**Background**

We supply an appliance group that sells floor-care products under several labels and reopens the price every year. It wants an entry-level robot vacuum cleaner for flats with hard floors, which can also wipe with a damp cloth. The buyers are first-time owners who will not read much of the manual. Volume is 100,000 a year.

We have our own moulding, presswork and assembly. Regular suppliers cover machining, castings, sheet metal, extrusions, wire goods, rubber, electronics, motors, batteries and packaging.

**Goals**

- Clean for 1 hour on one charge on hard floor, and recharge within 6 hours.
- Give about 1 kPa of suction and travel at 0.18 m/s or more.
- Hold at least 140 ml, or 0.1 kg, of dirt. The user empties it and changes filters without tools.
- Sweep dirt out from along skirting boards.
- Notice furniture on touch, tell left from right, and stop before a stair.
- Let each label have its own look without new tools for the body.
- Ex-works price of 30 euros, with room to fall each year.

**Constraints**

- Body at most 320 mm across, soft sweeping parts excepted, and at most 80 mm high, to pass under sofas.
- Mass at most 2 kg.
- Power draw at most 18 W.
- Crosses door strips 3 mm high.
- Lasts 1 hour a day for three years, about 1,100 hours, among dust, hair and damp from the cloth.
- Charges from the group's stock adapter: 24 V, 0.6 A, 5.5 x 2.1 mm plug.
- Obeys the group's stock infrared remote control, 38 kHz.
- Household appliance safety to IEC 60335-2-2, with the battery enclosed in flame-retardant material.

**Design reasoning**

## What the floor and the sofa ask for

I budget 1.8 kg, or 17.7 N. The hardest regular task is the 3 mm door strip. I estimate 4 N on the front support, which leaves 6.8 N on each wheel.

- A 56 mm wheel needs 6.8 N x √(28² − 25²) = 0.086 N m to climb the strip.
- A 17 mm front roller needs a push of 4 N x 6.5 / 5.5 = 4.7 N.

The hour of running sets the battery, and the 80 mm height sets the fan.

## Laying out a 290 mm disc

| Choice | Taken | Also weighed | Why it loses |
|---|---|---|---|
| Pick-up | Plain slot 62 x 12 mm, two side brushes | Driven roller brush | Needs another motor and gear train; carpet is not asked for |
| Support | Two wheels, one front caster | Axle on the centre, casters front and rear | The fan fills y 46 to 131 behind the bin. Even a 320 mm body adds only 15 mm there, and a caster socket takes 39 |
| Fan | Impeller lying flat | Impeller upright | Its scroll spans more than 70 mm. An 80 mm robot has 59 inside, after 9 of ground clearance, two 3 mm walls and 6 for the receiver |
| Battery | Four small cells, 14.8 V | Two larger cells, 7.4 V | 12 V motors would need a booster |

The bin sits directly over the slot, between the wheels, so dirt travels only a short duct. Air goes on through two filters to the fan and out at the rear. The battery lies ahead of the bin, with the main board above it.

One lid, 228 x 136 mm, covers much of the top. A label changes that moulding and nothing else.

## Getting dirt to the slot

Each brush sweeps a radius of about 65 mm from a centre 85 mm off the middle. It reaches 32 mm beyond the body diagonally ahead, and 6 mm past its side. Inward, ahead of the slot, it reaches 11 mm past the line of the slot's end, so the slot then passes over what it leaves. A rubber lip behind the slot wipes the floor and stops what the air misses.

The brush motor turns 6,200 rpm through 41.3:1, giving 150 rpm and 0.033 N m, or 0.5 N at the tips. Bristle drag must be tested against that. The brushes snap onto square stubs, so users can change them.

The space in front of the coarse filter is about 1,650 mm² in section and 100 mm wide, or 165 ml. The bin tapers 2.5° so that it lifts out without wedging.

## Wheels that follow the floor

Each wheel hangs on an arm whose pivot is a sleeve round its own motor, so the motor's lead barely moves. The arm drops nearly 12 mm.

Its spring has a rate of 0.43 N/mm and is stretched 17 mm, which gives 7.3 N. At a lever of 21 mm against 50, that is about 3 N at the tyre, and 2 N at full drop. Standing weight exceeds this, so the arms rest on their upper stops.

| Item | Needed | Given |
|---|---|---|
| Torque per wheel on a strip | 0.086 N m | 0.11 rated, 0.35 peak |
| Push on the roller | 4.7 N | 2 x 0.11 / 0.028 = 7.9 N |
| Speed | 0.18 m/s | 6,500 / 89.5 = 73 rpm, 0.21 m/s |

Four spur stages of module 0.5 give the 89.5:1. At peak torque the last mesh carries 0.35 / 0.0125 = 28 N. On a face of 4.5 mm, with a form factor of about 0.3, that is 41 MPa. At rated torque it is 13. Acetal, which yields at about 60 MPa and bears about 20 over the last pinion's 20 million turns, takes this, but not in long stalls, so the main board cuts off a wheel that has stood still for 2 s.

The 4 mm steel axle runs in two bronze bushes. With the whole robot on one wheel, 17.7 N at 9.1 mm of overhang gives 161 N mm. Even taken whole at the 3.2 mm clip groove, that is 50 MPa. Peak torque adds 54 MPa of shear there, about 106 MPa combined, against a yield point of about 400. Daily bending under 6.8 N is 19 MPa, and even five times that at the groove's sharp corners stays under the fatigue strength of about 200.

## Air and energy

A 56 mm impeller at 13,000 rpm has a tip speed of 38 m/s. The ideal pressure is 1.2 x 38² = 1.7 kPa. Slip at the seven blades takes about 16% of it, and the flow's losses aren't worked out, so 1 kPa isn't shown yet. At this speed 1,100 hours is over 800 million turns, so the fan motor is brushless. The price keeps the four slower motors brushed.

The pack holds 14.8 V x 0.8 Ah = 11.8 Wh. I estimate a mean draw of 10.8 W on hard floor. The charger steps the adapter's 24 V down and feeds 0.2 A.

## Touch and stairs

The bumper floats on ledges. Two leaf springs push it forward into V notches that centre it. Its 4 mm of travel moves each switch lever 3.3 mm, from 12.7 to 9.4; the latest trip is at 9.9.

A side push moves it 1.9 mm across and 2.7 back. The near lever then moves 3.3 mm and the far one 1.1.

Three infrared sensors look down at a radius of 128 mm. With the caster trailing, the front one sees an edge 35 mm before the roller gets there, or 0.17 s. Just after reversing, the roller still points ahead and only 15 mm remain.

## Materials at 100,000 a year

| Pieces | Material | Process | What it asks of the shape |
|---|---|---|---|
| Chassis, battery hatch | ABS V0 | Injection moulding | Draft; the battery's well is closed but for the lead's hole, and the holes and slots that the board's screws and the hatch's tabs fill |
| Top shell, lid, bumper, gear cases, wheel hubs, fan | ABS | Injection moulding | Draft, rounded inside corners |
| Bin, receiver cap, start button | PC | Injection moulding | Slides for the bin's filter pocket and hinge |
| Most gears, brush cases, caster fork and roller | Acetal | Injection moulding | Gear wheels gated on a spoke, clear of rubbing faces |
| Brush output gears | PA6 | Injection moulding | Runs in the acetal brush case |
| Tyres | TPE | Moulded over the hub | Keys on the rim |
| Brush hubs | PP | Moulded over nylon tufts | Parting follows the drooping arms |
| Scraper lip, bumper pad | NBR | Rubber moulding | |
| Axles | Free-cutting steel | Turned, flats milled | |
| Caster stem | C10C steel | Cold headed, groove turned | |
| Leaf springs | Stainless 301 | Stamped | |
| Brush stubs | Zinc | Die cast, nickel plated | Slides form the latch grooves |
| Gaskets, flap, sticker | Foam, PET | Die cut | |

The outer gear case serves both sides. Wheel and brush drives share the pinion and two cluster gears, which saves tools. The top shell's screws sit in slots that point at the middle, so shells that shrink differently stay centred.

Motors, pack, switches, latch, bushes, pins and pleated filter are bought.

## Leads, assembly and service

Sockets on the main board are keyed, and only those with the same pin-out accept the same plug. Leads from the stern lie in forks on the wheel houses, clear of the bin.

1. Build the wheel modules, brush drives, caster and fan; grease the gears before closing their cases.
2. Fit the caster, sensors, switch, jack, brush drives and fan to the chassis.
3. Push in the wheel modules from below, close their covers and hook on the springs.
4. Add the bumper switches, leaf springs, main board and grille.
5. Screw on the top, then fit the bumper, its strip and the scraper, seal the hole round the battery's lead and put in the battery.

The user lifts out the bin and pulls off the brushes and mop plate by hand. The battery is behind two screws.

## Check against the brief

| Target | Verdict |
|---|---|
| 320 x 80 mm | Met: 292 across at most, over the power switch and bumper pad, and 70 high |
| 2 kg | Not shown: 1.8 kg is my budget. The pieces' masses, with the larger pack, must be added up before release |
| 18 W | Met: 8 + 2 x 2 + 2 x 1 + 0.5 = 14.5 W at the motors' ratings, which leaves 3.5 W for losses in the drives. If wheels and brushes all jam at once, the current limits alone would allow 0.6 + 2 x 0.4 + 2 x 0.2 = 1.8 A, or 30 W at the 16.8 V of a full pack. So the main board adds up the currents and switches off the fan and brushes before the total reaches 18 W, which costs suction while the jam lasts. What remains is at most 2 x 0.4 x 16.8 + 0.5 = 13.9 W |
| 1 hour | To be tested: 11.8 / 10.8 = 1.1 h with a new pack |
| 6 h charge | To be tested: 4 h at 0.2 A, plus the tail of the charge; the larger pack asked for below takes 13.5 / (14.8 x 0.2) = 4.6 h, plus the tail |
| 1 kPa | To be tested |
| 0.18 m/s | Met: 0.21 m/s at rated speed |
| 140 ml, 0.1 kg | Volume met: about 165 ml brimful. How full it gets before dirt holds the inlet flap shut is to be tested |
| Emptying and filters without tools | Met: the bin lifts out by its handle, the coarse filter by its grips, and the fine one pulls out by a tab |
| Skirting boards | Reach met, but only by 6 mm past the body's side; sweeping to be tested |
| Damp wiping | To be tested: a snap-on plate of 151 x 90 mm behind the slot carries the cloth, 3.5 mm above the floor |
| 3 mm strips | Clears as drawn, by 0.5 mm at the brushes, from which play and tyre wear have yet to be taken: their drooping arms end 21 mm from the axis, 3.5 mm above the floor. Arms 5 mm longer would come down to 2 mm and strike the strip. Each arm holds its tuft over 7.9 mm; whether that is enough is to be tested. The mop plate without its cloth clears by 0.5 mm, and the tyres need a grip of 0.5; that grip, and crossing with the cloth on, are to be tested |
| Touch, left from right | To be tested: the far lever's 1.1 mm ends just short of the 1.2 at which the earliest switch trips. The tolerances must be added up, and the bumper's side travel cut if they use up that 0.1 |
| Stairs | To be tested. Nothing looks down when reversing, so the main board keeps the wheels on floor that they have just crossed. The robot backs at most 40 mm, in a straight line, and only when the wheels' encoders have counted 100 mm straight ahead since it last turned or backed. That leaves 100 - 40 = 60 mm for slip. Otherwise it turns away on the spot, where the wheels stay within 98 mm of the axle's middle. After each start, and after each lift, which all three sensors notice, it therefore rolls 150 mm straight ahead before it turns, and doesn't back before that turn, which leaves 150 - 98 = 52 mm, or it stops and waits for the user. The price of this is that it can get stuck in a tight corner. That stays open: it needs a fourth sensor, looking down at the stern, to back out |
| 1,100 hours | Missed by the pack, as set out below; the rest is to be tested, above all the brushed motors. Against damp, the axles and suspension springs, now bare steel, need a coating or stainless steel |
| Own look per label | Met: the lid alone changes |
| Adapter and remote control | The jack fits the plug; the receiver has its board and cap, but is not drawn itself. Function to be tested |
| IEC 60335-2-2 | To be tested; the battery enclosure is ABS V0, with a hole for the lead. Fire could get out there, so silicone sealant of class V0 closes the hole round the lead. It must be a grade low in volatile siloxanes, which would foul the contacts of the brushed motors and switches. Whether gas from a failing cell then still gets out through the gap round the hatch is to be tested |
| 30 euros | Not costed, nor is the yearly fall; both must be before tools are ordered. Served by the missing roller, brushed motors, shared gears and cases, and ABS mouldings |

Two weaknesses are unsolved. The axle lies 23 mm behind the centre, so the nose swings out to 168 mm in a turn on the spot; backing out by more than 40 mm first needs the fourth sensor. The wheel bearings have no seals against hair; each hub needs a collar that overlaps the case's boss.

The hour has little reserve for an ageing pack, which is not enough for three years of daily charges. The pack must grow, to 10.8 / 0.8 = 13.5 Wh for cells that are down to 80%, and be replaced at that point: such cells usually get there after 300 to 500 charges, not 1,100. How many they last has to be tested, and larger cells would need a larger well. As 13.5 Wh leaves nothing over if the robot draws more than my estimate, the draw must be measured before the pack's size is settled. The model below still has the pack of 11.8 Wh, and must not be released with it.

design.py (build123d, millimetres) builds the pieces and their assembly, and ends with product, the parts list, where each made piece names the folder of its shop programs. Its other words: bodies: what moves as one, the first standing still; joins: how the copies of a body hold; joints: a tree, each at 0 in the pose drawn; stops: copies that meet at the end of a range; couples: gears, screws, belts and cables; followers: pushed along until they touch; rolls: how it runs on the floor; springs: their two ends; cables: drawn only; order: each copy with the way it comes from, and how far; show: about six seconds of the product at work; along: threaded on before the wire is fixed; bends: pressed aside as the other moves; limbs: a latch, tab or flap that bends as part of its piece; yearly: how many are made in a year; spec: the ratings, loads, sizes and flows of such a product; drives: what moves each axis; tools: tool points with their payload. Part 1 of 4:

FILE: design.py
"""Round suction-only robot vacuum cleaner. The nose points to -y; its left side is +x."""
import functools
import math

from build123d import *


SIDES = (1, -1)  # left, right
DRAFT = 0.6
SHUT_OFF = 3.0  # degrees, of edges along which the mould's halves shut on each other
WALL = 3.0  # chassis, top shell and bumper
LID_T = 2.5
WELL_WALL = 2.5
RIB = 2.0
BODY_COVE, COVE = 1.3, 0.9  # radii of inside corners, half the wall: in chassis, top shell and bumper, and in the thin cases
SEAM_GAP = 0.3  # round covers and hatches
PILOT = {2.2: 1.75, 2.6: 2.05, 2.9: 2.3}  # cored holes for thread-forming screws
BOSS = {2.2: 4.6, 2.6: 5.4, 2.9: 6.0}
LEAD_IN = 0.3  # chamfer of bores that take a pin, shaft or bush

# Body
BODY_R = 144.5
FRONT_R = 133.0  # wall behind the bumper
BASE_Z = 9.0
FLOOR_Z = BASE_Z + WALL
SEAM_Z = 24.0
TOP_Z = 64.0
CEILING_Z = TOP_Z - WALL
GROOVE_Z = 60.5
PANEL_R, RING_R = 125.0, 131.0
WALL_LEAN = 3.0  # degrees, of the side wall and bumper
END_SLANT = 30.0  # of the gap between bumper and body
BUMPER_END_Y, BODY_END_Y = 1.0, 9.0
REAR_PROFILE = [(119, BASE_Z, 25), (137, 13.2), (141, 15.2, 5), (BODY_R - 0.2, 19.5, 5), (BODY_R, SEAM_Z)]
NOSE_PROFILE = [(138, BASE_Z), (139, SEAM_Z)]  # under the nose the floor stays flat
FRONT_PROFILE = [(123.4, 2), (129.2, 16), (129.4, SEAM_Z)]
NOSE_ARC = 100.0
SHELL_SCREWS = [(50, -108.5), (127, 17), (65, 107)]
TOWER_Z = 46.0  # where the top shell's bosses stand
SHELL_SLIP = 1.2  # the bosses' seats and screw holes are slots toward the middle, so much longer than wide
STICKER_Y, STICKER_D = 14.0, 14.0
SEAT_Y, SEAT_D = 90.5, 82.0
SWITCH_BEARING, JACK_BEARING = -140.0, -121.0
PORT_R, PORT_Z, PORT_PULL = 141.0, 32.0, (SWITCH_BEARING + JACK_BEARING) / 2
GRILLE_W, GRILLE_TOP = 96.0, 50.0
JACK_T, CHEEK_X, CHEEK_T, CHEEK_L = 3.5, 10.9, 2.2, 8.0  # the jack's panel, and the ribs behind the switch's
GRILLE_RIB_X, GATE_X = 44.0, -8.0
FLOOR_RIB_Z, FLOOR_RIBS = 22.0, (111, 130, 139, 156.5, -111, -130, -156.5)

# Suction slot and scraper
SLOT_W, SLOT_Y0, SLOT_Y1 = 62.0, -24.5, -12.5
SCRAPER_X, SCRAPER_KNEE = 52.0, 35.5
SCRAPER_SCREWS = [(-46, -15), (0, -5.6), (46, -15)]
SCRAPER_Z, LIP_T, SCRAPER_SEAT_Z = 5.2, 1.0, 7.0
BLADE_Z = 5.0  # where the lip thins to the blade that reaches the floor

# Battery
HATCH_X, HATCH_Y0, HATCH_Y1 = 46.0, -87.0, -29.0
HATCH_SCREW = (32, -91)
COVER_SEAT_Z = BASE_Z + 1.3
WELL_X, WELL_Y0, WELL_Y1, WELL_Z = 43.5, -81.5, HATCH_Y1 + SEAM_GAP, 27.5
BAY_X, SIDE_BAY_Y = 31.0, -31.8  # the pack's bay, and the end of the bays beside it
TAB_X0, TAB_X1, TAB_Y, TAB_Z = 35.0, 41.0, -29.9, FLOOR_Z + RIB + 0.1
CELL_D, CELL_PITCH, PACK_L, GUARD_T = 14.6, 14.2, 51.5, 3.0  # 14500 cells with tabs and sleeve, and the protection board beside them
PACK_W = 3 * CELL_PITCH + CELL_D + GUARD_T
PLUG_X, PLUG_Y0, PLUG_Y1, PLUG_W, PLUG_H, PLUG_PITCH = 38.0, -74.0, -51.0, 10.2, 7.0, 2.5  # JST SM, mated, beside the pack

# Gear trains
# teeth, pins and hubs of all four gearboxes get a PAO grease that is safe on ABS and acetal before the cases are closed
MODULE, PINION_TEETH, SHIFT = 0.5, 12, 0.3
WHEEL_TRAIN = (26, 34, 42, 50)
BRUSH_TRAIN = WHEEL_TRAIN[1:]
GEAR_FACE, GEAR_LENGTH = 4.5, 9.5
SPOKE_W, GATE_SHARE = 1.4, 0.6  # a gear is gated on a spoke, where nothing rubs, at this share of its pitch radius
GEAR_Z = 3.4  # above a case's outer face
CASE_WALL = 1.6
PIN_D, PIN_Z, GRIP = 2.0, 1.2, 0.03  # grip: of a moulded hole on a pressed pin
DOWEL_D, DOWEL_L, DOWEL_PLAY = 2.2, 4.5, 0.1  # moulded pilots: they meet their holes before the pins and shafts do
DOWEL_SLIP, PIN_SLIP = 0.4, 0.2  # the gear cases' slots for the far dowel and the pins' ends are so much longer than wide
PINION_L, PINION_BORE, VENT_D = GEAR_FACE + 0.5, 4.4, 1.0  # a pinion is pressed on until the shaft meets the end of its bore
SHAFT_L = GEAR_Z + GEAR_FACE - PINION_L + PINION_BORE
KNURL = 0.06  # a straight knurl stands 0.2 over its shaft's diameter; it is drawn plain, at its mean
CENTRES = [MODULE * (PINION_TEETH + teeth) / 2 for teeth in WHEEL_TRAIN]
STATIONS = [sum(CENTRES[:k + 1]) for k in range(4)]
ARM_LENGTH = STATIONS[-1]

# Wheel modules
TYRE_D, TYRE_W, TYRE_LUGS, TRACK = 56.0, 17.0, 20, 179.0
RIM_D, RIM_KEYS = 45.0, 6
AXLE_Y, AXLE_Z = 23.0, TYRE_D / 2
PIVOT_Z = 32.0
ARM_SLOPE = math.degrees(math.asin((PIVOT_Z - AXLE_Z) / ARM_LENGTH))
PIVOT_Y = AXLE_Y - ARM_LENGTH * math.cos(math.radians(ARM_SLOPE))
CASE_X, CASE_SPLIT, CASE_DEPTH = 99.0, 9.0, 16.5
CASE_NOSE_R, CASE_TAIL_R = 14.5, 16.5
CASE_SCREWS = [(-10, 0), (39.5, 12.7), (39.5, -12.7)]
CASE_BULGE_R, CASE_BULGE_ANGLE = 16.0, 55.0  # bosses that stand out of the case's tail
SLEEVE_R, SLEEVE_L, SLEEVE_DRAFT = 14.0, 21.5, 0.9  # the arm's pivot
SADDLE_T, SADDLE_PLAY, THRUST_PLAY = 2.2, 0.1, 0.2
SADDLES_X = (CASE_X - THRUST_PLAY - SADDLE_T / 2, 78.9)  # the outer pair is also the arm's thrust face
MOTOR_D, WHEEL_MOTOR_L, MOTOR_HOLES = 24.4, 30.8, 17.0  # 370-size motor
ENCODER_D, ENCODER_T, ENCODER_Z, TERMINAL_PITCH, TERMINAL_HOLE = 23.0, 1.0, -32.3, 18.0, 1.6
MAGNET_Z = -36.6
WHEEL_LEAD_D, TIE_ANGLE, TIE_Z = 2.4, 145.0, -28.7
TIE_REACH = (MOTOR_D + WHEEL_LEAD_D) / 2
AXLE_D, AXLE_FLAT, AXLE_TIP_D, AXLE_CHAMFER = 4.0, 1.5, 3.0, 0.3
AXLE_START, AXLE_HUB_END, AXLE_GEAR_START, AXLE_STEP, AXLE_END = -16.8, -4.2, 2.9, 13.0, 15.9
AXLE_CLIPS = (-15.7, CASE_WALL + 0.15)  # one keeps the wheel on, one the axle in its case
INNER_BUSH, OUTER_BUSH = (AXLE_D, 7.0, 4.0), (AXLE_TIP_D, 6.0, 3.0)  # bore, outside, length
MOTOR_PAD = 2.0  # under the wheel motor's screws
CLIP_GROOVE_D, CLIP_GROOVE_W = 3.2, 0.65  # DIN 6799 3.2
HOUSE_Z = 47.0  # ceiling of the wheel house
COVER_Y0, COVER_Y1 = -45.3, -11.0
COVER_SCREWS = [(59, -40), (119.5, -24.5), (65, 1)]
COVER_RELIEF = 1.5
SPRING_X, SPRING_Z, SPRING_POST_Y = 106.75, 53.0, 31.0
SPRING_D, SPRING_WIRE, SPRING_COILS, SPRING_FREE, SPRING_LENGTH = 7.0, 0.8, 40, 43.0, 60.0
SPRING_EYE = (-1.7, 21.0)
SPRING_RELIEF = 0.8  # in the wheel house's roof, under the coil, which sinks as the arm drops
# the leads from the stern are pressed into forks on the wheel houses, well clear of the bin's well
WIRE_D, FORK_GAP, FORK_Z = 1.2, 1.1, 55.0
FORK_REAR, FORK_X, FORKS_Y, FORK_FRONT = (82, 51.2), 115.0, (34, -26), (95, -41.5)

# Side brushes
BRUSH_X, BRUSH_Y = 85.0, -71.0
DISH_Z, DISH_FLAT_R, DISH_BLEND = 13.5, 19.0, 14.5
BRUSH_CASE_Z, BRUSH_LID_Z = DISH_Z + WALL, 14.7
BRUSH_TRAIN_HEADINGS = (150, 225, 270)  # from the output back to the motor
BRUSH_EARS = [(-11, -26), (-29, 17)]
BRUSH_DOWELS = [(8, 15.4), (-33, -25)]
BRUSH_MOTOR_L = 24.0
NOSE_D, STUB_D, STUB_SQUARE, STUB_Z = 27.0, 10.0, 6.0, 5.3
STUB_TURN = 38.0
FINGER_T, FINGER_GAP, BEAD_Z, BEAD_X = 0.8, 0.7, 8.6, 2.6  # the brush's snap fingers
HUB_Z0, HUB_Z1, TUFT_Z, TUFT_DROOP = 5.0, 10.3, 8.2, 18.0  # free, the tufts would end 8 mm below the floor
TUFT_ROOT, ARM_END, TUFT_L, TUFT_D, TUFT_TIP_D = NOSE_D / 2, 21.0, 53.0, 2.4, 3.5  # longer arms would droop onto a 3 mm door strip

# Caster
CASTER_Y, SOCKET_D, CASTER_TRAIL = -102.5, 39.0, 10.0
ROLLER_D, ROLLER_W, ROLLER_PIN_D = 17.0, 18.0, 2.5
ROLLER_CROWN = 2.5  # the barrel falls away so far at its ends, which keeps them as clear of the socket as its middle
SOCKET_Z, CASTER_BOSS_Z = 27.5, 37.0
STEM_D, STEM_COLLAR_D, STEM_COLLAR_T, STEM_BELOW, STEM_ABOVE = 3.0, 6.0, 1.0, 6.5, 12.0
STEM_GROOVE_D, STEM_GROOVE = 2.3, CASTER_BOSS_Z - SOCKET_Z + 0.5  # DIN 6799 2.3, with end play for the stem to tilt in its bore

# Bumper
BUMPER_Z, BUMPER_BAND_Z, BUMPER_TRAVEL = 22.0, 31.0, 4.0
BUMPER_SCREW_R, BUMPER_BEARINGS = 139.5, (-71, -35, 0, 35, 71)
STRIP_R, STRIP_Z, STRIP_SEAT_Z = 133.5, 15.0, 17.6
LEDGE_R, SIDE_LEDGE_R, STOP_R = 137.5, 138.5, 133.6
LUG_X, LUG_Y, LUG_R, NOTCH_FLANK, SIDE_TRAVEL = 135.2, -13.0, 1.3, 55.0, 2.0  # the lugs lie in V notches, steep enough to centre the bumper dry
PAD_Z0, PAD_Z1, PAD_ARC, PAD_T = 36.0, 46.0, 164.0, 1.5
RUNNER_X, RUNNER_Y = 36.0, -124.0
# SS-5GL13 switches trip at 10.7 +- 0.8 from their holes; the bumper takes their levers from 12.7 to 9.4
BUMP_SWITCH, BUMP_SWITCH_Z, BUMP_FACING = (86.0, -80.6), 40.6, 35.0
BUMP_SWITCH_T, BUMP_SWITCH_HOLES, LEVER_PIVOT, LEVER_TIP = 6.4, 9.5, (8.4, -7.3), (-11.0, -12.7)
LEAF_R, LEAF_BEARING, LEAF_Z = 121.0, 32.0, 26.0
LEAF_T, LEAF_BEND_R, LEAF_OUT = 0.3, 1.2, 5.0
LEAF_FOOT_W, LEAF_FOOT_BACK, LEAF_FOOT_R = 9.0, 4.0, 1.8
LEAF_BLADE_Z0, LEAF_BLADE_Z1, LEAF_KNEE = 6.0, 14.0, 7.0
LEAF_KNEE_ANGLE, LEAF_BLADE, LEAF_TIP_ANGLE, LEAF_TIP = 10.0, 38.6, 60.0, 3.0
LEAF_HOLE, LEAF_FREE = 2.4, 10.0  # free: how much further the knee is bent than it sits

# Sensors, boards and controls
CLIFF_R, CLIFF_BEARINGS, CLIFF_W, CLIFF_H, CLIFF_Z = 128.0, (0, 63, -63), 21.0, 7.0, 11.0
CLIFF_FLANGE_T, CLIFF_PEGS, CLIFF_BOARD = 1.2, 22.6, (27.0, 7.4, 1.0)
CLIFF_TOP = SEAM_Z + CLIFF_FLANGE_T + CLIFF_BOARD[2]
PANE_X, PANE_L, PANE_W, PANE_T = 4.9, 8.2, 4.4, 1.0
OPTIC_LEAN, OPTIC_Z, OPTIC_PITCH, OPTIC_HOLE, WAIST_Z = 13.0, 0.6, 2.54, 0.9, -3.5
OPTIC_X = (SEAM_Z + OPTIC_Z) * math.tan(math.radians(OPTIC_LEAN))
RECEIVER_Y, RECEIVER_D, RECEIVER_TOP = -132.0, 20.0, 70.0
RECEIVER_BOARD_D, RECEIVER_BOARD_T, RECEIVER_LEAD_Y, RECEIVER_PEG_X = 15.0, 0.8, -4.6, 5.2
INLINE_X, INLINE_Y, INLINE_Z = 11.0, -127.0, SOCKET_Z + WALL  # mouth of the socket for the receiver's lead
INLINE_W, INLINE_H, INLINE_L, INLINE_FLANGE = 9.8, 6.4, 12.0, 9.0
BUTTON_Y, BUTTON_D, BUTTON_TRAVEL = -92.0, 18.0, 0.3
BUTTON_PLAY = 0.3  # over its flange, so that it never holds the key down
BUTTON_BOARD, BUTTON_BOARD_Z, BUTTON_SCREWS = (38.0, 20.0, 1.6), 51.4, 29.0
BOARD, BOARD_Y, BOARD_Z, BOARD_HOLES = (94.0, 60.0, 1.6), -64.0, 34.0, [(38, -12), (38, 24)]
SOCKET_PITCH, WIRE_PITCH = {"ZH": 1.5, "PH": 2.0, "EH": 2.5, "XH": 2.5}, 1.7  # JST series; soldered leads
SOCKETS = {  # on the main board: series, middle of the pins, and their direction; only sockets with the same pin-out take the same plug
    "jack": ("EH", -27, 25.5, 0), "switch": ("XH", -16, 25.5, 0), "battery": ("XH", 14, 25.8, 0), "fan": ("PH", 27, 25.5, 0),
    "left wheel": ("PH", 42.5, 11.5, 90), "left cliff": ("PH", 42.5, 0, 90), "left brush": ("PH", 42.5, -24, 90),
    "right wheel": ("PH", -42.5, 11.5, 270), "right cliff": ("PH", -42.5, 0, 270), "right brush": ("PH", -42.5, -24, 270),
    "right bumper": ("ZH", -29, -25.5, 180), "nose cliff": ("PH", -17, -25.5, 180), "receiver": ("ZH", -4, -25.5, 180),
    "button": ("PH", 10, -25.5, 180), "left bumper": ("ZH", 29, -25.5, 180)}
FINE_WIRE_D = 1.0  # for the ZH plugs
ENCODER_PADS, CLIFF_PADS, BUTTON_PADS = (-6.5, 0), [(-0.85, -1.8), (0.85, -1.8), (0, -0.3)], (0, 7)  # where the small boards' leads are soldered

# Lid
LID_L, LID_W, RECESS_Z, LID_OPEN = 228.0, 136.0, 59.0, 90.0
LID_Z = TOP_Z - LID_T
HINGE_X, HINGE_W = 37.0, 10.0
HINGE_Y, HINGE_Z, HINGE_EYE_R, HINGE_REACH, HINGE_PIN_L = -81.0, 58.5, 2.2, 18.5, 16.0
HINGE_SLOT_Y0, HINGE_SLOT_Y1 = -69.5, -47.5
CLAMP_Y, CLAMP_Z, CLAMP_T, CLAMP_HEEL = -90.0, 54.0, 3.5, 7.0
LATCH_Y, LATCH_Z, SPEAR_W = 57.0, 57.0, 3.0
LATCH_STROKE = 1.5  # the lid is pressed in so far to let go

# Bin and filters
BIN_X, BIN_Y0, BIN_Y1, BIN_Z = 53.0, -29.0, 41.0, 13.0
BIN_WALL, BIN_RIM, BIN_RIM_Z, BIN_TOP_Z = 1.6, 3.0, 50.3, 53.0
BIN_SLOPE, BIN_KNEE_Y = 33.0, -1.0
BIN_TAPER, BIN_ROUND = 2.5, 3.0  # so that it lifts out without wedging
BIN_COVER_Z0, BIN_COVER_Z1 = 54.0, 55.8
BIN_CATCH_Z, BIN_CATCH, LOOP_T, NOTCH_Z, SKIRT_Z = 41.0, 0.95, 1.8, 38.0, 16.5
BIN_HINGE_X, BIN_HINGE_Y, BIN_HINGE_Z, BIN_HEEL = -59.6, 11.0, BIN_TOP_Z, (3.6, 2.2)
HANDLE_W, HANDLE_Y0, HANDLE_Y, HANDLE_Z, HANDLE_R, HANDLE_PIN_D = 68.0, -18.0, 29.0, BIN_COVER_Z1 + 2.15, 2.1, 1.5
FINGER_Y, FINGER_D = 4.0, 32.0
FINGER_DISH = 3.0  # lets a fingertip under the handle
HOLDER_W, HOLDER_Z0, HOLDER_Z1, HOLDER_Y0, HOLDER_Y1 = 56.0, 17.0, 48.0, 33.6, 43.8
PULL_X, PULL_Y, PULL_Z = 15.5, HOLDER_Y1 - 1.6, 12.8  # the holder's pull tab
HOLDER_PLAY, BARB_Y, BARB = 0.15, 39.6, 0.65
WINDOW_W, WINDOW_Z0, WINDOW_Z1 = 48.0, 21.0, 44.0
SCREEN_X, SCREEN_Y, SCREEN_Z, SCREEN_T, SCREEN_SLOTS = 50.7, 29.5, BIN_RIM_Z, 1.6, 14
FOAM_T, FOAM_GAP, SEAL_T, FLAP_T = 2.0, 1.4, 1.5, 0.05  # soft PU foam, 3 kPa as squeezed
FILTER_FOAM_T, FILTER_GAP = 3.0, 2.0  # thicker, to take up the bin's play

# Fan
FAN_Y, FAN_FACE_Y = 95.0, HOLDER_Y1 + FILTER_GAP
PLENUM_R, PLENUM_Y, PLENUM_Z = 29.0, 50.5, 18.0
SCROLL_Z, SCROLL_WALL = PLENUM_Z + FOAM_GAP, 1.8
VOLUTE_R, VOLUTE_STEP, TONGUE_X, OUTLET_Y = 29.5, 2.5, 14.0, 36.0
FAN_FEET = [(-36, -27), (41, -27), (-34, 24)]
FAN_SCREWS = [(-36.8, 0), (28.5, -29.5), (8, 33.4)]
FAN_DECK_Z, FAN_DECK_T = 36.5, 1.6
FAN_MOTOR_D, FAN_MOTOR_L, FAN_MOTOR_HOLES, FAN_SHAFT_D = 36.0, 12.0, 16.0, 2.3
IMPELLER_D, IMPELLER_EYE, IMPELLER_BLADES, IMPELLER_Z0, IMPELLER_Z1 = 56.0, 25.0, 7, 23.6, 32.6
FAN_SHAFT_L = 11.5
GROMMET_FLANGE, EYELET_D, EYELET_T = 1.5, 3.6, 0.4

# Mop plate
MOP_X, MOP_Y0, MOP_Y1, MOP_Z, MOP_T = 75.5, 30.5, 120.5, 3.5, 3.0
MOP_STRIP_W, MOP_BORDER, MOP_RIBS = 20.8, 2.6, 15
PEG_X, PEG_Y, PEG_D, PEG_BORE, PEG_TOP = 65.5, 75.5, 15.0, 12.2, FLOOR_Z + 3.5
PEG_CREST = FLOOR_Z + 0.65


# ---- sketches and features that many pieces share

def sin(degrees):
    return math.sin(math.radians(degrees))


def cos(degrees):
    return math.cos(math.radians(degrees))


def tan(degrees):
    return math.tan(math.radians(degrees))


def bearing(r, degrees):
    """The place at radius r, so many degrees from the nose toward the left."""
    return r * sin(degrees), -r * cos(degrees)


def paired(spots):
    return [(side * x, y) for side in SIDES for x, y in spots]


def shifted(spots, dx, dy):
    return [(x + dx, y + dy) for x, y in spots]


def plan(*corners):
    """A polygon; a corner with a third number is rounded to that radius."""
    with BuildSketch() as sketch:
        Polygon(*[corner[:2] for corner in corners], align=None)
        for x, y, r in (corner for corner in corners if len(corner) == 3):
            fillet(sketch.vertices().sort_by_distance((x, y, 0))[0], r)
    return sketch.sketch


def rect(x0, x1, y0, y1, r=0):
    with BuildSketch() as sketch:
        with Locations(((x0 + x1) / 2, (y0 + y1) / 2)):
            RectangleRounded(abs(x1 - x0), abs(y1 - y0), r) if r else Rectangle(abs(x1 - x0), abs(y1 - y0))
    return sketch.sketch


def discs(d, spots=((0, 0),)):
    with BuildSketch() as sketch:
        with Locations(*spots):
            Circle(d / 2)
    return sketch.sketch


def slots(d, slip, spots, toward=(0, 0)):
    """Slots d wide and slip longer, which all point at one place."""
    with BuildSketch() as sketch:
        for x, y in spots:
            with Locations((x, y)):
                SlotOverall(d + slip, d, rotation=math.degrees(math.atan2(toward[1] - y, toward[0] - x)))
    return sketch.sketch


def sector(r0, r1, start, end):
    """Part of a ring, between two angles from +x."""
    with BuildSketch() as sketch:
        with BuildLine():
            inner, outer = (CenterArc((0, 0), r, start, end - start) for r in (r0, r1))
            Line(inner @ 0, outer @ 0)
            Line(inner @ 1, outer @ 1)
        make_face()
    return sketch.sketch


def belt(*circles):
    """The outline drawn tight round circles (x, y, r), given anticlockwise."""
    normals = [math.degrees(math.atan2(b[1] - a[1], b[0] - a[0]) - math.acos((a[2] - b[2]) / math.dist(a[:2], b[:2])))
               for a, b in zip(circles, circles[1:] + circles[:1])]
    with BuildSketch() as sketch:
        with BuildLine():
            arcs = [CenterArc((x, y), r, normals[k - 1], (normals[k] - normals[k - 1]) % 360) for k, (x, y, r) in enumerate(circles)]
            for k, arc in enumerate(arcs):
                Line(arcs[k - 1] @ 1, arc @ 0)
        make_face()
    return sketch.sketch


def grown(outline, amount):
    with BuildSketch() as sketch:
        add(outline)
        offset(amount=amount, kind=Kind.INTERSECTION)
    return sketch.sketch


def united(outlines):
    with BuildSketch() as sketch:
        for outline in outlines:
            add(outline)
    return sketch.sketch


def both(outline):
    return united([outline, outline.mirror(Plane.YZ)])


def around(outline, angles):
    return united(Rot(0, 0, angle) * outline for angle in angles)


def evenly(count, start=0):
    return [start + k * 360 / count for k in range(count)]


def prism(outline, start, end, draft=DRAFT, on=Plane.XY, r=0):
    """The outline, drawn at start along the plane's normal, extruded to end and narrowing by draft; r rounds the edges at end."""
    solids = []
    for face in outline.faces():
        solid = Solid.extrude(Pos(0, 0, start) * face, (0, 0, end - start))
        if draft:
            walls = [wall for wall in solid.faces() if wall.bounding_box().size.Z > abs(end - start) / 2]
            solid = solid.draft(walls, Plane((0, 0, start), z_dir=(0, 0, end - start)), draft)
        if r:
            solid = solid.fillet(r, solid.faces().sort_by(Axis.Z)[-1 if end > start else 0].edges())
        solids.append(on * solid)
    return solids


def pad(outline, start, end, draft=DRAFT, on=Plane.XY, r=0):
    add(prism(outline, start, end, draft, on, r))


def pocket(outline, start, end, draft=DRAFT, on=Plane.XY, r=0):
    add(prism(outline, start, end, draft, on, r), mode=Mode.SUBTRACT)


def cove(outline, z, r=BODY_COVE):
    """A fillet round the foot of a wall with this outline, which stands on a floor at z."""
    wall, low = grown(outline, -0.1), z - 0.05
    with BuildPart() as foot:
        pad(grown(wall, r - 0.1), low - 0.5, low + r - 0.1, 0)
        pocket(grown(wall, 3 * r) - wall, low + 2 * r, low, 0, r=r)
    return foot.part


def trim(outline, start, end, draft=0, on=Plane.XY):
    add(Compound(prism(outline, start, end, draft, on)), mode=Mode.INTERSECT)


def rods(d, spots, start, end):
    pad(discs(d, spots), start, end, 0)


def holes(d, spots, start, end, on=Plane.XY):
    pocket(discs(d, spots), start, end, 0, on)


def lead_ins(d, spots, mouth, way, *slot):
    """Chamfers on bores, or on slots (slip, toward), that start at mouth and run along way (1 or -1) in z."""
    wide = d + 2 * LEAD_IN + 0.2
    pocket(slots(wide, slot[0], spots, slot[1]) if slot else discs(wide, spots), mouth - 0.1 * way, mouth + (LEAD_IN + 0.1) * way, 45)


def dowels(spots, root, way):
    """Moulded pilots with tapered tips."""
    shoulder = root + (DOWEL_L - 1) * way
    pad(discs(DOWEL_D, spots), root - 0.5 * way, shoulder)
    pad(discs(DOWEL_D - 2 * (DOWEL_L - 0.5) * tan(DRAFT), spots), shoulder, shoulder + way, 20)


def turned(profile, start=0, arc=360):
    """A profile in (radius, z), revolved about z."""
    return Rot(0, 0, start) * Solid.revolve(Plane.XZ * profile.face(), arc, Axis.Z)


ALONG_Y = Plane((0, 0, 0), x_dir=(0, 0, 1), z_dir=(0, 1, 0))  # sketches in (z, x), extruded along +y


def facing(angle):
    """ALONG_Y, turned from the nose to this bearing."""
    return Plane(Rot(0, 0, angle) * ALONG_Y.location)


def upright(x0, x1, z0, z1, r=0):
    """A rectangle for ALONG_Y."""
    return rect(z0, z1, x0, x1, r)


def handed(part, side, about=Plane.YZ):
    """The left piece as it is, or its mirror image for the right."""
    with BuildPart() as piece:
        add(part)
        if side < 0:
            mirror(about=about, mode=Mode.REPLACE)
    return piece.part


# ---- chassis

def wall_r(z, inset=0):
    """Radius of the leaning side wall at height z."""
    return BODY_R - inset - (z - SEAM_Z) * tan(WALL_LEAN)


def behind(end_y):
    """All that lies behind the two slanted ends that meet the rim at end_y."""
    outer, inner = (160, end_y + (160 - BODY_R) * tan(END_SLANT)), (120, end_y - (BODY_R - 120) * tan(END_SLANT))
    return plan(inner, outer, (160, 160), (-160, 160), (-outer[0], outer[1]), (-inner[0], inner[1]))


def bowl(profile, inset, top):
    """Section of the underside, moved in by inset and carried up to top."""
    whole = plan((-20, profile[0][1]), *profile[:-1], (profile[-1][0] + 9 * (profile[-1][0] - profile[-2][0]), SEAM_Z + 9 * (SEAM_Z - profile[-2][1])), (-20, 99))
    return (grown(whole, -inset) if inset else whole) & rect(0, 160, 0, top)


def dish(side, inset):
    """The blended hollow in which a side brush turns."""
    blend = DISH_BLEND + inset
    r = DISH_FLAT_R + blend
    with BuildPart() as hollow:
        pad(belt((side * BRUSH_X, BRUSH_Y, r), (side * 170, BRUSH_Y, r)), -3, DISH_Z + inset, 0)
        fillet(hollow.edges().group_by(Axis.Z)[-1], blend)
    return hollow.part


def chassis_hull(inset, top):
    with BuildPart() as bumper_room:
        pad(rect(-155, 155, -155, 30), 6, top + 1, 0)
        pocket(behind(BODY_END_Y + inset / cos(END_SLANT)), top + 2, 0)
        add(turned(bowl(FRONT_PROFILE, inset, top + 2), 90), mode=Mode.SUBTRACT)
    with BuildPart() as hull:
        add(turned(bowl(REAR_PROFILE, inset, top), NOSE_ARC / 2 - 90, 360 - NOSE_ARC))
        add(turned(bowl(NOSE_PROFILE, inset, top), -NOSE_ARC / 2 - 90, NOSE_ARC))
        add(bumper_room.part, mode=Mode.SUBTRACT)
        pad(discs(SEAT_D - 2 * inset + 4, [(0, SEAT_Y)]), BASE_Z + inset + 6, BASE_Z + inset, 18)
        add([dish(side, inset) for side in SIDES], mode=Mode.SUBTRACT)
        pocket(around(rect(-14.5 - inset, 14.5 + inset, -127.5 + inset, -160, 1.5 + inset), [SWITCH_BEARING]), 8, 16.5 + inset, 3)  # notch under the switch
    return hull.part


def cover_outline():
    (ear_x, ear_y), (tail_x, tail_y) = COVER_SCREWS[1:]
    plate = plan((53.5, COVER_Y0, 3), (117, COVER_Y0, 2), (117, COVER_Y1), (79.2, COVER_Y1), (79.2, -3.2), (53.5, -3.2, 2))
    return plate + belt((ear_x - 8, ear_y, 4.2), (ear_x, ear_y, 4.2)) + belt((tail_x, tail_y - 8, 4.2), (tail_x, tail_y, 4.2))


def house_outline():
    """Opening for the motor, gear case and tyre."""
    return plan((61, -42.5, 4), (116.8, -42.5, 2), (116.8, 40.7, 1.8), (101, 40.7), (101, 53.2, 2), (79, 53.2, 2), (79, -11.5), (61, -11.5, 2))


def hatch_outline():
    half = [(HATCH_X, HATCH_Y1, 2.5), (HATCH_X, HATCH_Y0, 2.5), (39, HATCH_Y0), (39, -99, 5.5), (25, -99, 5.5), (18, HATCH_Y0)]
    return plan(*half, *[(-x, *rest) for x, *rest in reversed(half)]) - discs(SOCKET_D + 3, [(0, CASTER_Y)])


def plenum_outline(grow):
    return discs(2 * (PLENUM_R + grow)) + rect(-WINDOW_W / 2 - grow, WINDOW_W / 2 + grow, PLENUM_Y - FAN_Y - grow, 0)


def cliff_outline(grow, r=0.8):
    return rect(-CLIFF_W / 2 - grow, CLIFF_W / 2 + grow, -CLIFF_H / 2 - grow, CLIFF_H / 2 + grow, r)


def at_cliffs(outline):
    return around(Pos(0, -CLIFF_R) * outline, CLIFF_BEARINGS)


def slope_plane(lift=0):
    """The bin's sloping floor, raised by lift; y runs down the slope to 0 at the knee."""
    return Plane((0, BIN_KNEE_Y, BIN_Z), x_dir=(1, 0, 0), z_dir=(0, sin(BIN_SLOPE), cos(BIN_SLOPE))).offset(lift)


def up_slope(y, lift=0):
    """The y on slope_plane(lift) that lies at y in plan."""
    return (y - BIN_KNEE_Y - lift * sin(BIN_SLOPE)) / cos(BIN_SLOPE)


def duct_outline(grow):
    return rect(-SLOT_W / 2 - grow, SLOT_W / 2 + grow, SLOT_Y0 - grow, SLOT_Y1 + grow, 1 + grow)


def port_outline(width, thickness):
    return rect(-width / 2, width / 2, RIB - PORT_R - thickness, RIB - PORT_R)


def fork_outlines():
    fork = both(rect(FORK_GAP / 2, FORK_GAP / 2 + 1.6, -2, 2))
    return both(united([*[Pos(FORK_X, y) * fork for y in FORKS_Y], *[Pos(*spot) * Rot(0, 0, 90) * fork for spot in (FORK_REAR, FORK_FRONT)]]))


def cradle_outline():
    """Two cheeks, slotted for the flange of the receiver's socket."""
    cheek = rect(INLINE_W / 2 + 0.1, INLINE_W / 2 + 3.1, -2.7, 2.7) - rect(0, INLINE_W / 2 + 1.6, -0.7, 0.7)
    return Pos(INLINE_X, INLINE_Y + INLINE_FLANGE) * both(cheek)


PORTS = [(SWITCH_BEARING, 23.0, RIB, 41.0), (JACK_BEARING, 17.0, JACK_T, 40.0)]  # bearing, width, thickness, top
BOARD_SCREWS = shifted(paired(BOARD_HOLES), 0, BOARD_Y)
BRUSH_SCREWS = paired(shifted(BRUSH_EARS, BRUSH_X, BRUSH_Y))
BUMP_SCREWS = shifted([bearing(way * BUMP_SWITCH_HOLES / 2, BUMP_FACING + 90) for way in SIDES], *BUMP_SWITCH)  # of the left switch
LEAF_SCREWS = paired([bearing(LEAF_R, LEAF_BEARING)])
FAN_POSTS = shifted(FAN_FEET, 0, FAN_Y)
SPRING_POSTS = paired([(SPRING_X, SPRING_POST_Y)])


def saddle_r(x):
    return SLEEVE_R - (CASE_X - x) * tan(SLEEVE_DRAFT) + SADDLE_PLAY


def saddle(x, start, end, reach):
    """A rib with a round seat for the wheel motor's sleeve."""
    with BuildPart() as rib:
        pad(rect(x - SADDLE_T / 2, x + SADDLE_T / 2, PIVOT_Y - reach, PIVOT_Y + reach), start, end)
        holes(2 * saddle_r(x), [(PIVOT_Y, PIVOT_Z)], x - 3, x + 3, Plane.YZ)
    return rib.part


def chassis_fittings():
    """Wells, towers, bosses and ribs that stand inside the chassis."""
    root, shoulder = BASE_Z + 1, BODY_COVE + WELL_WALL
    with BuildPart() as inside:
        pad(duct_outline(RIB), root, 32)
        pad(rect(-BAY_X - RIB, BAY_X + RIB, SIDE_BAY_Y - 3, SLOT_Y0 - 1), root, WELL_Z + WELL_WALL)  # shuts the pack's bay off from the bin's well
        split(bisect_by=slope_plane(-FOAM_GAP), keep=Keep.BOTTOM)
        ledges = both(grown(cover_outline(), RIB) - rect(0, BIN_X - 0.2, -8, 8)) + grown(hatch_outline(), RIB + 1)
        pad(ledges, root, FLOOR_Z + RIB, 0)
        houses, well = both(grown(house_outline(), WELL_WALL)), rect(-WELL_X - WELL_WALL, WELL_X + WELL_WALL, WELL_Y0 - WELL_WALL, TAB_Y, 4.2)
        pad(houses, root, HOUSE_Z + WELL_WALL, r=shoulder)
        pad(well, root, WELL_Z + WELL_WALL, r=shoulder)
        with BuildPart():
            add([cove(outline, FLOOR_Z + RIB) for outline in (*houses.faces(), well)])
            trim(grown(ledges, -0.2) - rect(-WELL_X, WELL_X, TAB_Y - 1, 0), root, SEAM_Z)  # the hatch's tabs hook over the rear ledge
        socket = discs(SOCKET_D + 2 * WELL_WALL, [(0, CASTER_Y)])
        pad(socket, root, SOCKET_Z + WALL, r=shoulder)
        add([cove(outline, FLOOR_Z) for outline in (*houses.faces(), socket)])
        pad(discs(7.5, [(0, CASTER_Y)]), root, CASTER_BOSS_Z)
        pad(Pos(INLINE_X, INLINE_Y + INLINE_FLANGE) * rect(INLINE_W / 2 - 0.3, INLINE_W / 2 + 3.4, -3, 6), root, INLINE_Z)  # carries the outer cheek
        pad(cradle_outline(), INLINE_Z - 0.5, INLINE_Z + INLINE_H)
        pad(discs(10.5 + 2 * WELL_WALL, paired(SHELL_SCREWS)), root, TOWER_Z + 1, r=WELL_WALL)
        pad(both(rect(118, 122, SHELL_SCREWS[1][1] - 3.5, SHELL_SCREWS[1][1] + 3.5)), root, TOWER_Z - WALL)  # tower to wheel house
        pad(at_cliffs(cliff_outline(1.3, 1.5)), root, SEAM_Z)
        pad(both(rect(114, 123, -48, -35.5)), root, SEAM_Z - 0.5)  # wheel house to front wall
        pad(Pos(0, FAN_Y) * (plenum_outline(RIB) - plenum_outline(0)), root, PLENUM_Z)
        pad(discs(BOSS[2.6] + 1, FAN_POSTS), root, SCROLL_Z - GROMMET_FLANGE)
        pad(discs(BOSS[2.6], paired(COVER_SCREWS + [HATCH_SCREW])), root, 20.5)
        pad(discs(BOSS[2.2], SCRAPER_SCREWS), root, 14.3)
        pad(discs(BOSS[2.6], BRUSH_SCREWS), root, BRUSH_CASE_Z + BRUSH_LID_Z - RIB)
        pad(discs(BOSS[2.6], BOARD_SCREWS), WELL_Z + 1, BOARD_Z)
        pad(discs(BOSS[2.2] + 0.6, LEAF_SCREWS) + both(around(rect(-2, -0.4, -LEAF_R + 1, -LEAF_R + LEAF_FOOT_BACK + 1), [LEAF_BEARING])), root, LEAF_Z)
        pad(both(around(rect(-4.5, 0, -LEAF_R + LEAF_FOOT_BACK, -LEAF_R + LEAF_FOOT_BACK + 1.7), [LEAF_BEARING])), root, LEAF_Z + 1.5)  # keeps the leaf square
        pad(discs(BOSS[2.2], SPRING_POSTS), HOUSE_Z + 1, SPRING_Z + 1)
        pad(both(rect(GRILLE_RIB_X - 0.8, GRILLE_RIB_X + 0.8, 126, 131.8)), root, SEAM_Z + 1.5)
        # floor ribs
        pad(both(rect(56.7, 58.4, -10, 64.2) + rect(33, 78, 46, 47.7) + rect(56.7, 78, 22, 23.7)), root, FLOOR_RIB_Z)
        pad(around(rect(-0.85, 0.85, -111, -143), FLOOR_RIBS) + both(sector(111.5, 113.2, 28, 66.5)), root, FLOOR_RIB_Z)
        pad(both(rect(WELL_X + 1, 60, -39, -37.3) + rect(41.3, 43, -121, WELL_Y0 - 1) + rect(18, 42, -95.5, -93.8) + rect(100, 135, 46, 47.7) + rect(89, 90.7, 54, 68)), root, FLOOR_RIB_Z)
        for angle, width, thickness, top in PORTS:
            pad(around(port_outline(width, thickness), [angle]), 17, top)
            pad(around(rect(-width / 2 - 0.6, width / 2 + 0.6, -BODY_R, -PORT_R + RIB / 2), [angle]), 17, SEAM_Z)
        cheek = rect(CHEEK_X, CHEEK_X + CHEEK_T, -PORT_R, RIB - PORT_R + CHEEK_L)
        pad(around(port_outline(2 * CHEEK_X, RIB) + both(cheek), [SWITCH_BEARING]), 17, PORTS[0][-1])  # cheeks take the push on the rocker
        add(chassis_hull(WALL / 2, 58), mode=Mode.INTERSECT)
    return inside.part


def panel_cut_outs():
    """For a rocker switch (19.2 x 13) and an M8 jack, as seen along the one slide that forms both."""
    switch, jack = (bearing(PORT_R - RIB + thickness / 2, angle - PORT_PULL)[0] for angle, _, thickness, _ in PORTS)
    return upright(switch - 9.6, switch + 9.6, PORT_Z - 6.5, PORT_Z + 6.5) + discs(8.6, [(PORT_Z, jack)])


def battery_well(r=BODY_COVE):
    """The pack's bay, a bay on each side of it, and the slots that the hatch's tabs fill."""
    bays = rect(-WELL_X, WELL_X, WELL_Y0, SIDE_BAY_Y, 1.7) + rect(-BAY_X, BAY_X, SIDE_BAY_Y - 5, WELL_Y1, 1.7)
    return prism(bays, BASE_Z - 1, WELL_Z, r=r) + prism(both(rect(TAB_X0 - 0.5, TAB_X1 + 0.5, SIDE_BAY_Y - 1, TAB_Y + 0.3)), BASE_Z - 1, TAB_Z + 2.4)


@functools.cache
def make_chassis():
    under = BASE_Z - 1
    with BuildPart() as chassis:
        add(chassis_hull(0, SEAM_Z))
        pad(at_cliffs(cliff_outline(1.3, 1.5)), SEAM_Z, CLIFF_Z)
        half = LUG_R + SIDE_TRAVEL
        flank = LUG_Y + half * tan(NOTCH_FLANK)
        notch = plan((LUG_X, LUG_Y), (LUG_X + half, flank), (LUG_X + half, -2), (LUG_X - half, -2), (LUG_X - half, flank))
        ledges = sector(128, LEDGE_R, -70, -60) + sector(128, STOP_R, -60, -50) + (sector(128, SIDE_LEDGE_R, -20, 0) & rect(0, 150, -30, flank))
        pad(sector(128, FRONT_R, 179, 361) + both(ledges) - both(notch), BUMPER_Z, SEAM_Z, 0)  # ledges on which the bumper floats and stops
        add(chassis_hull(WALL, SEAM_Z + 2), mode=Mode.SUBTRACT)
        add(chassis_fittings())
        with BuildPart(mode=Mode.SUBTRACT):
            # wheel houses
            pad(both(grown(cover_outline(), SEAM_GAP)) + grown(hatch_outline(), SEAM_GAP), under, FLOOR_Z, 0)
            pad(both(house_outline()), under, HOUSE_Z, r=BODY_COVE)
            pad(both(rect(79.6, 99, -1, 47, 2) + rect(102, 112, -35, -13, 2) + rect(64, 77.5, -40, -24, 2)), HOUSE_Z - 2, HOUSE_Z + 3, 0)
            pad(both(rect(SPRING_X - SPRING_D / 2, SPRING_X + SPRING_D / 2, PIVOT_Y, SPRING_POST_Y - 3)), SPRING_Z, HOUSE_Z + WELL_WALL - SPRING_RELIEF)
            # battery well, caster socket, slot, sensors, brush noses and mop pegs
            add(battery_well())
            pad(rect(BAY_X + 2, WELL_X - 1, -53, -45, 1.5), WELL_Z - 2, WELL_Z + 3, 0)  # battery lead
            pad(discs(SOCKET_D, [(0, CASTER_Y)]), under, SOCKET_Z, r=BODY_COVE)
            rods(STEM_D + 0.2, [(0, CASTER_Y)], SOCKET_Z - 1, CASTER_BOSS_Z + 1)
            pad(duct_outline(0), under, 33)
            pad(at_cliffs(cliff_outline(0.7)), under, CLIFF_Z, 0)
            pad(at_cliffs(cliff_outline(0.1)), SEAM_Z + 1, CLIFF_Z - 1)
            pad(rect(-9, 9, -CLIFF_R, -CLIFF_R + CLIFF_BOARD[1] / 2 + 0.4), SEAM_Z, SOCKET_Z + WALL + 1, -DRAFT)  # clears the nose sensor's board
            rods(NOSE_D + 1.4, paired([(BRUSH_X, BRUSH_Y)]), under, BRUSH_CASE_Z + 0.5)
            rods(PEG_D + 0.5, paired([(PEG_X, PEG_Y)]), under, FLOOR_Z + 1)
            pad(panel_cut_outs(), -PORT_R - 3, -PORT_R + 8, 0, facing(PORT_PULL))
        with BuildPart():
            add([handed(saddle(x, HOUSE_Z + 1, PIVOT_Z + 3, 16), side) for x in SADDLES_X for side in SIDES])
            pad(both(rect(102.5, 117.4, AXLE_Y + 0.3, AXLE_Y + 2.3)), HOUSE_Z + 1, AXLE_Z + CASE_TAIL_R)  # upper stop of the arm
            pad(both(rect(BAY_X, BAY_X + 1.6, WELL_Y0 - 1, -38)), WELL_Z + 1, 17)  # hold the pack
            pad(united(rect(-BAY_X - 1, BAY_X + 1, y - 0.8, y + 0.8) for y in (-70, -41)), WELL_Z + 1, FLOOR_Z + CELL_D + 0.3)
            pad(fork_outlines(), HOUSE_Z + 1, FORK_Z)
        with BuildPart(mode=Mode.SUBTRACT):
            # screw holes
            pad(discs(10.5, paired(SHELL_SCREWS)), under, TOWER_Z - WALL, r=BODY_COVE)
            # the slots keep the top shell centred, however much more or less it has shrunk than the chassis
            pad(slots(3.2, SHELL_SLIP, paired(SHELL_SCREWS)), TOWER_Z - WALL - 1, TOWER_Z + 2, 0)
            pad(slots(BOSS[2.9] + 0.3, SHELL_SLIP, paired(SHELL_SCREWS)), TOWER_Z, TOWER_Z + 2, 0)
            rods(PILOT[2.6], paired(COVER_SCREWS + [HATCH_SCREW]), under, 19.2)
            rods(PILOT[2.2], SCRAPER_SCREWS, under, 15)
            rods(PILOT[2.6], FAN_POSTS, 11.8, 20)
            rods(PILOT[2.6], BRUSH_SCREWS, 17, 30)
            rods(PILOT[2.6], BOARD_SCREWS, WELL_Z - 0.5, BOARD_Z + 1)
            rods(PILOT[2.2], LEAF_SCREWS, 13, LEAF_Z + 1)
            rods(PILOT[2.2], SPRING_POSTS, HOUSE_Z + 1.6, SPRING_Z + 2)
            # ring round the gate, outline of the fan seat, field for the rating label, seat of the warranty seal
            marks = discs(20, [(0, STICKER_Y)]) - discs(STICKER_D + 0.6, [(0, STICKER_Y)])
            marks += (discs(SEAT_D + 1, [(0, SEAT_Y)]) - discs(SEAT_D - 1.4, [(0, SEAT_Y)])) & discs(230)
            marks += rect(-30, 30, SEAT_Y - 17.5, SEAT_Y + 17.5, 1) + discs(16, paired(SHELL_SCREWS[:1])[1:])
            pad(marks, under, BASE_Z + 0.5, 0)
    return chassis.part


def make_wheel_cover(side):
    with BuildPart() as cover:
        pad(cover_outline(), BASE_Z, FLOOR_Z, 0)
        ramp = plan((COVER_Y1 - COVER_RELIEF / tan(18), FLOOR_Z), (COVER_Y1, FLOOR_Z - COVER_RELIEF), (COVER_Y1 + 1, FLOOR_Z + 1))
        pocket(ramp, CASE_X - 1, 118, 0, Plane.YZ)  # its edge is the lower stop of the arm
        pocket(plan((81, -52), (130, -52), (130, -8)), BASE_Z - 0.1, BASE_Z + 1, 62)  # corner facet
        pocket(discs(60, [(BRUSH_X, BRUSH_Y)]), BASE_Z - 0.1, BASE_Z + 1.2, 72)  # run-out of the brush dish
        add([saddle(x, FLOOR_Z - 1, PIVOT_Z - 8.5, 13.2) for x in SADDLES_X])
        holes(5.8, COVER_SCREWS, BASE_Z - 1, COVER_SEAT_Z)
        holes(2.9, COVER_SCREWS, BASE_Z, FLOOR_Z + 1)
    return handed(cover.part, side)


def make_battery_hatch():
    with BuildPart() as hatch:
        pad(hatch_outline(), BASE_Z, FLOOR_Z, 0)
        tab = Pos(TAB_Y, TAB_Z) * plan((-2.6, -3), (0, -3), (0, 0), (2.3, 0), (2.3, 1), (1.5, 1.6), (-1.7, 1.6))
        for side in SIDES:
            pad(tab, side * TAB_X0, side * TAB_X1, 0, Plane.YZ)  # rear tabs
        holes(5.4, paired([HATCH_SCREW]), BASE_Z - 1, COVER_SEAT_Z)
        holes(2.9, paired([HATCH_SCREW]), BASE_Z, FLOOR_Z + 1)
    return hatch.part


def scraper_band(middle, end):
    """A band that follows the scraper: (front, rear) y in the middle and at its ends."""
    return plan((-SCRAPER_X, end[0]), (-SCRAPER_KNEE, middle[0], 4), (SCRAPER_KNEE, middle[0], 4), (SCRAPER_X, end[0]),
                (SCRAPER_X, end[1]), (SCRAPER_KNEE + 1.5, middle[1], 8), (-SCRAPER_KNEE - 1.5, middle[1], 8), (-SCRAPER_X, end[1]))


def make_scraper_frame():
    with BuildPart() as frame:
        pad(scraper_band((SLOT_Y1, -1.4), (-27, -13)), BASE_Z - LIP_T, SCRAPER_Z, 2)
        pad(discs(4.2, SCRAPER_SCREWS), BASE_Z - LIP_T - 0.5, BASE_Z, 0)  # spacers that limit the squeeze on the lip
        holes(4.6, SCRAPER_SCREWS, SCRAPER_Z - 1, SCRAPER_SEAT_Z)
        holes(2.4, SCRAPER_SCREWS, SCRAPER_Z, BASE_Z + 1)
    return frame.part


def make_scraper_lip():
    with BuildPart() as lip:
        pad(scraper_band((SLOT_Y1, 2.6), (-27, -8.2)), BASE_Z, BASE_Z - LIP_T, 0)
        # a stout root, and a thin blade that wipes the floor and bends back over what it meets
        root, neck, edge = scraper_band((-0.6, 2.6), (-12, -8.2)), scraper_band((1.2, 2.5), (-9.9, -8.3)), scraper_band((1.4, 2.4), (-9.6, -8.4))
        loft([Pos(0, 0, BASE_Z - LIP_T) * root.face(), Pos(0, 0, BLADE_Z) * neck.face(), edge.face()], ruled=True)
        holes(4.3, SCRAPER_SCREWS, BASE_Z - LIP_T - 0.1, BASE_Z + 1)
    return lip.part


def make_sticker():
    with BuildPart() as sticker:
        pad(discs(STICKER_D), 0, 0.2, 0)
    return sticker.part


def peg_sectors(r0, r1, half):
    """Three sectors round each peg, one of them toward the middle of the plate."""
    return both(Pos(PEG_X, PEG_Y) * around(sector(r0, r1, -half, half), evenly(3, 180)))


def peg_windows():
    """Through these the mould reaches the undersides of the barbs."""
    return prism(peg_sectors(PEG_D / 2 - 0.2, 11, 17.5), MOP_Z - 1, PEG_CREST)


def peg_bores():
    return prism(discs(PEG_BORE, paired([(PEG_X, PEG_Y)])), MOP_Z - 1, PEG_TOP - 1.5)

def finger_slots(bottom, reach):
    """Round each of the three snap fingers, out to reach; they widen upward."""
    return prism(peg_sectors(3, reach, 34) - peg_sectors(5.3, 10.3, 13), PEG_TOP, bottom, SHUT_OFF)


def make_mop_plate():
    top = MOP_Z + MOP_T
    with BuildPart() as plate:
        outline = rect(-MOP_X, MOP_X, MOP_Y0, MOP_Y1, 1.5)
        pad(outline, top, MOP_Z, 1)
        chamfer(plate.edges().group_by(Axis.Z)[0], 0.6)
        ribs = rect(-MOP_X + 3, MOP_X - 3, MOP_Y0 + 2, 58) - rect(-MOP_X + 4.5, MOP_X - 4.5, MOP_Y0 + 3.5, 56.5) + rect(-MOP_X + 3, MOP_X - 3, 93, 94.5)
        pad(ribs + both(rect(44, 45.5, 57, 94)), top - 1, BASE_Z)  # bear on the chassis
        pad(discs(PEG_D, paired([(PEG_X, PEG_Y)])), top - 1, PEG_TOP)
        r = PEG_D / 2
        add(peg_bores() + peg_windows(), mode=Mode.SUBTRACT)
        # barbs, with a 35 degree ramp that lets go at a pull
        barb = plan((r - 0.7, PEG_CREST - 1.4 / tan(35)), (r + 0.7, PEG_CREST), (r + 0.7, PEG_CREST + 0.35), (r - 0.4, PEG_TOP), (r - 0.7, PEG_TOP))
        add([Pos(side * PEG_X, PEG_Y) * turned(barb, angle - 14, 28) for side in SIDES for angle in evenly(3, 90 + side * 90)])
        add(finger_slots(top - 1, 9.5), mode=Mode.SUBTRACT)
        # two ribbed fields for the cloth's hook tape
        pitch = MOP_STRIP_W / MOP_RIBS
        for start in (MOP_Y0 + MOP_BORDER, MOP_Y1 - MOP_BORDER - MOP_STRIP_W):
            ridges = [(start + (k + 1) * pitch / 2, MOP_Z + (0.25 if k % 2 == 0 else 0.75)) for k in range(2 * MOP_RIBS)]
            pocket(plan((start, MOP_Z - 1), (start, MOP_Z + 0.75), *ridges, (start + MOP_STRIP_W, MOP_Z - 1)), -MOP_X + 2, MOP_X - 2, 0, Plane.YZ)
    return plate.part


# ---- top shell, lid and grille

def lid_outline(grow):
    return belt(*[(side * (LID_L - LID_W) / 2, 0, LID_W / 2 + grow) for side in SIDES])


def bin_outline(grow):
    return rect(-BIN_X - grow, BIN_X + grow, BIN_Y0 - grow, BIN_Y1 + grow, 5.5 + grow)


def finger_notches(grow):
    """They open into the bin's well."""
    return both(rect(BIN_X - 1, 74 + grow, BIN_HINGE_Y - 17.5 - grow, BIN_HINGE_Y + 17.5 + grow, 1 + grow))


def grille_outline(grow):
    return plan((SEAM_Z - 5, -GRILLE_W / 2 - grow), (GRILLE_TOP + grow, -GRILLE_W / 2 - grow + 0.6, 4), (GRILLE_TOP + grow, GRILLE_W / 2 + grow - 0.6, 4), (SEAM_Z - 5, GRILLE_W / 2 + grow))


def side_notches():
    """Openings in the top shell's side wall, all open toward the seam."""
    start = SEAM_Z - 1
    notches = prism(grille_outline(0), 131, 150, 0, ALONG_Y)
    for angle, width, _, top in PORTS:
        notches += prism(around(rect(-width / 2 - 0.2, width / 2 + 0.2, -148, -137), [angle]), start, top + 0.2)
    half = CHEEK_X + CHEEK_T + 0.2
    notches += prism(around(rect(-half, half, -PORT_R - 0.3, -137), [SWITCH_BEARING]), start, PORTS[0][-1] + 0.2)  # rebates for the switch's cheeks
    return notches


def front_notches():
    """Openings in the wall behind the bumper, which widen toward the seam."""
    notches = [(at_cliffs(rect(-14.2, 14.2, -7, 0)), CLIFF_TOP + 0.1),
               (both(sector(127, 135, -78, -63)), LEAF_Z + LEAF_BLADE_Z1 + 4),  # leaf springs and runners
               (both(sector(127, 135, -55.5, -43)), BUMP_SWITCH_Z + 3),  # switch paddles
               (rect(INLINE_X - 9, INLINE_X + 9, -134.5, -126), INLINE_Z + 13)]  # bares the receiver's socket
    return [solid for outline, top in notches for solid in prism(outline, top, SEAM_Z - 1, -SHUT_OFF)]


def well_notches():
    """Openings in the bin well for the battery well and the fan, which widen downward."""
    return (prism(rect(-WELL_X - 4, WELL_X + 4, BIN_Y0 - 4, BIN_Y0 + 1), WELL_Z + 4, 15, -SHUT_OFF)
            + prism(rect(-31, 31, BIN_Y1 - 1, BIN_Y1 + 3.6), BIN_RIM_Z - RIB, 15, -SHUT_OFF))


def hinge_slots():
    return prism(both(rect(HINGE_X - 5.7, HINGE_X + 5.7, HINGE_SLOT_Y0, HINGE_SLOT_Y1)), TOP_Z + 0.5, RECESS_Z - RIB)


def hook_reliefs():
    """Gaps in the wall of the lid's recess, through which the goosenecks swing; they widen downward."""
    return prism(both(rect(HINGE_X - 6.1, HINGE_X + 6.1, HINGE_SLOT_Y0 - 3, HINGE_SLOT_Y0 + 0.5)), RECESS_Z - 3, CEILING_Z, SHUT_OFF)


def bin_well():
    return prism(bin_outline(0.4), BIN_RIM_Z + 1, SKIRT_Z)


HINGE_CHEEKS = [side * HINGE_X + way * (HINGE_W / 2 + 1.3) for side in SIDES for way in SIDES]
BUTTON_POSTS = paired([(BUTTON_SCREWS / 2, BUTTON_Y)])
CLAMP_SCREWS = paired([(HINGE_X, CLAMP_Y)])
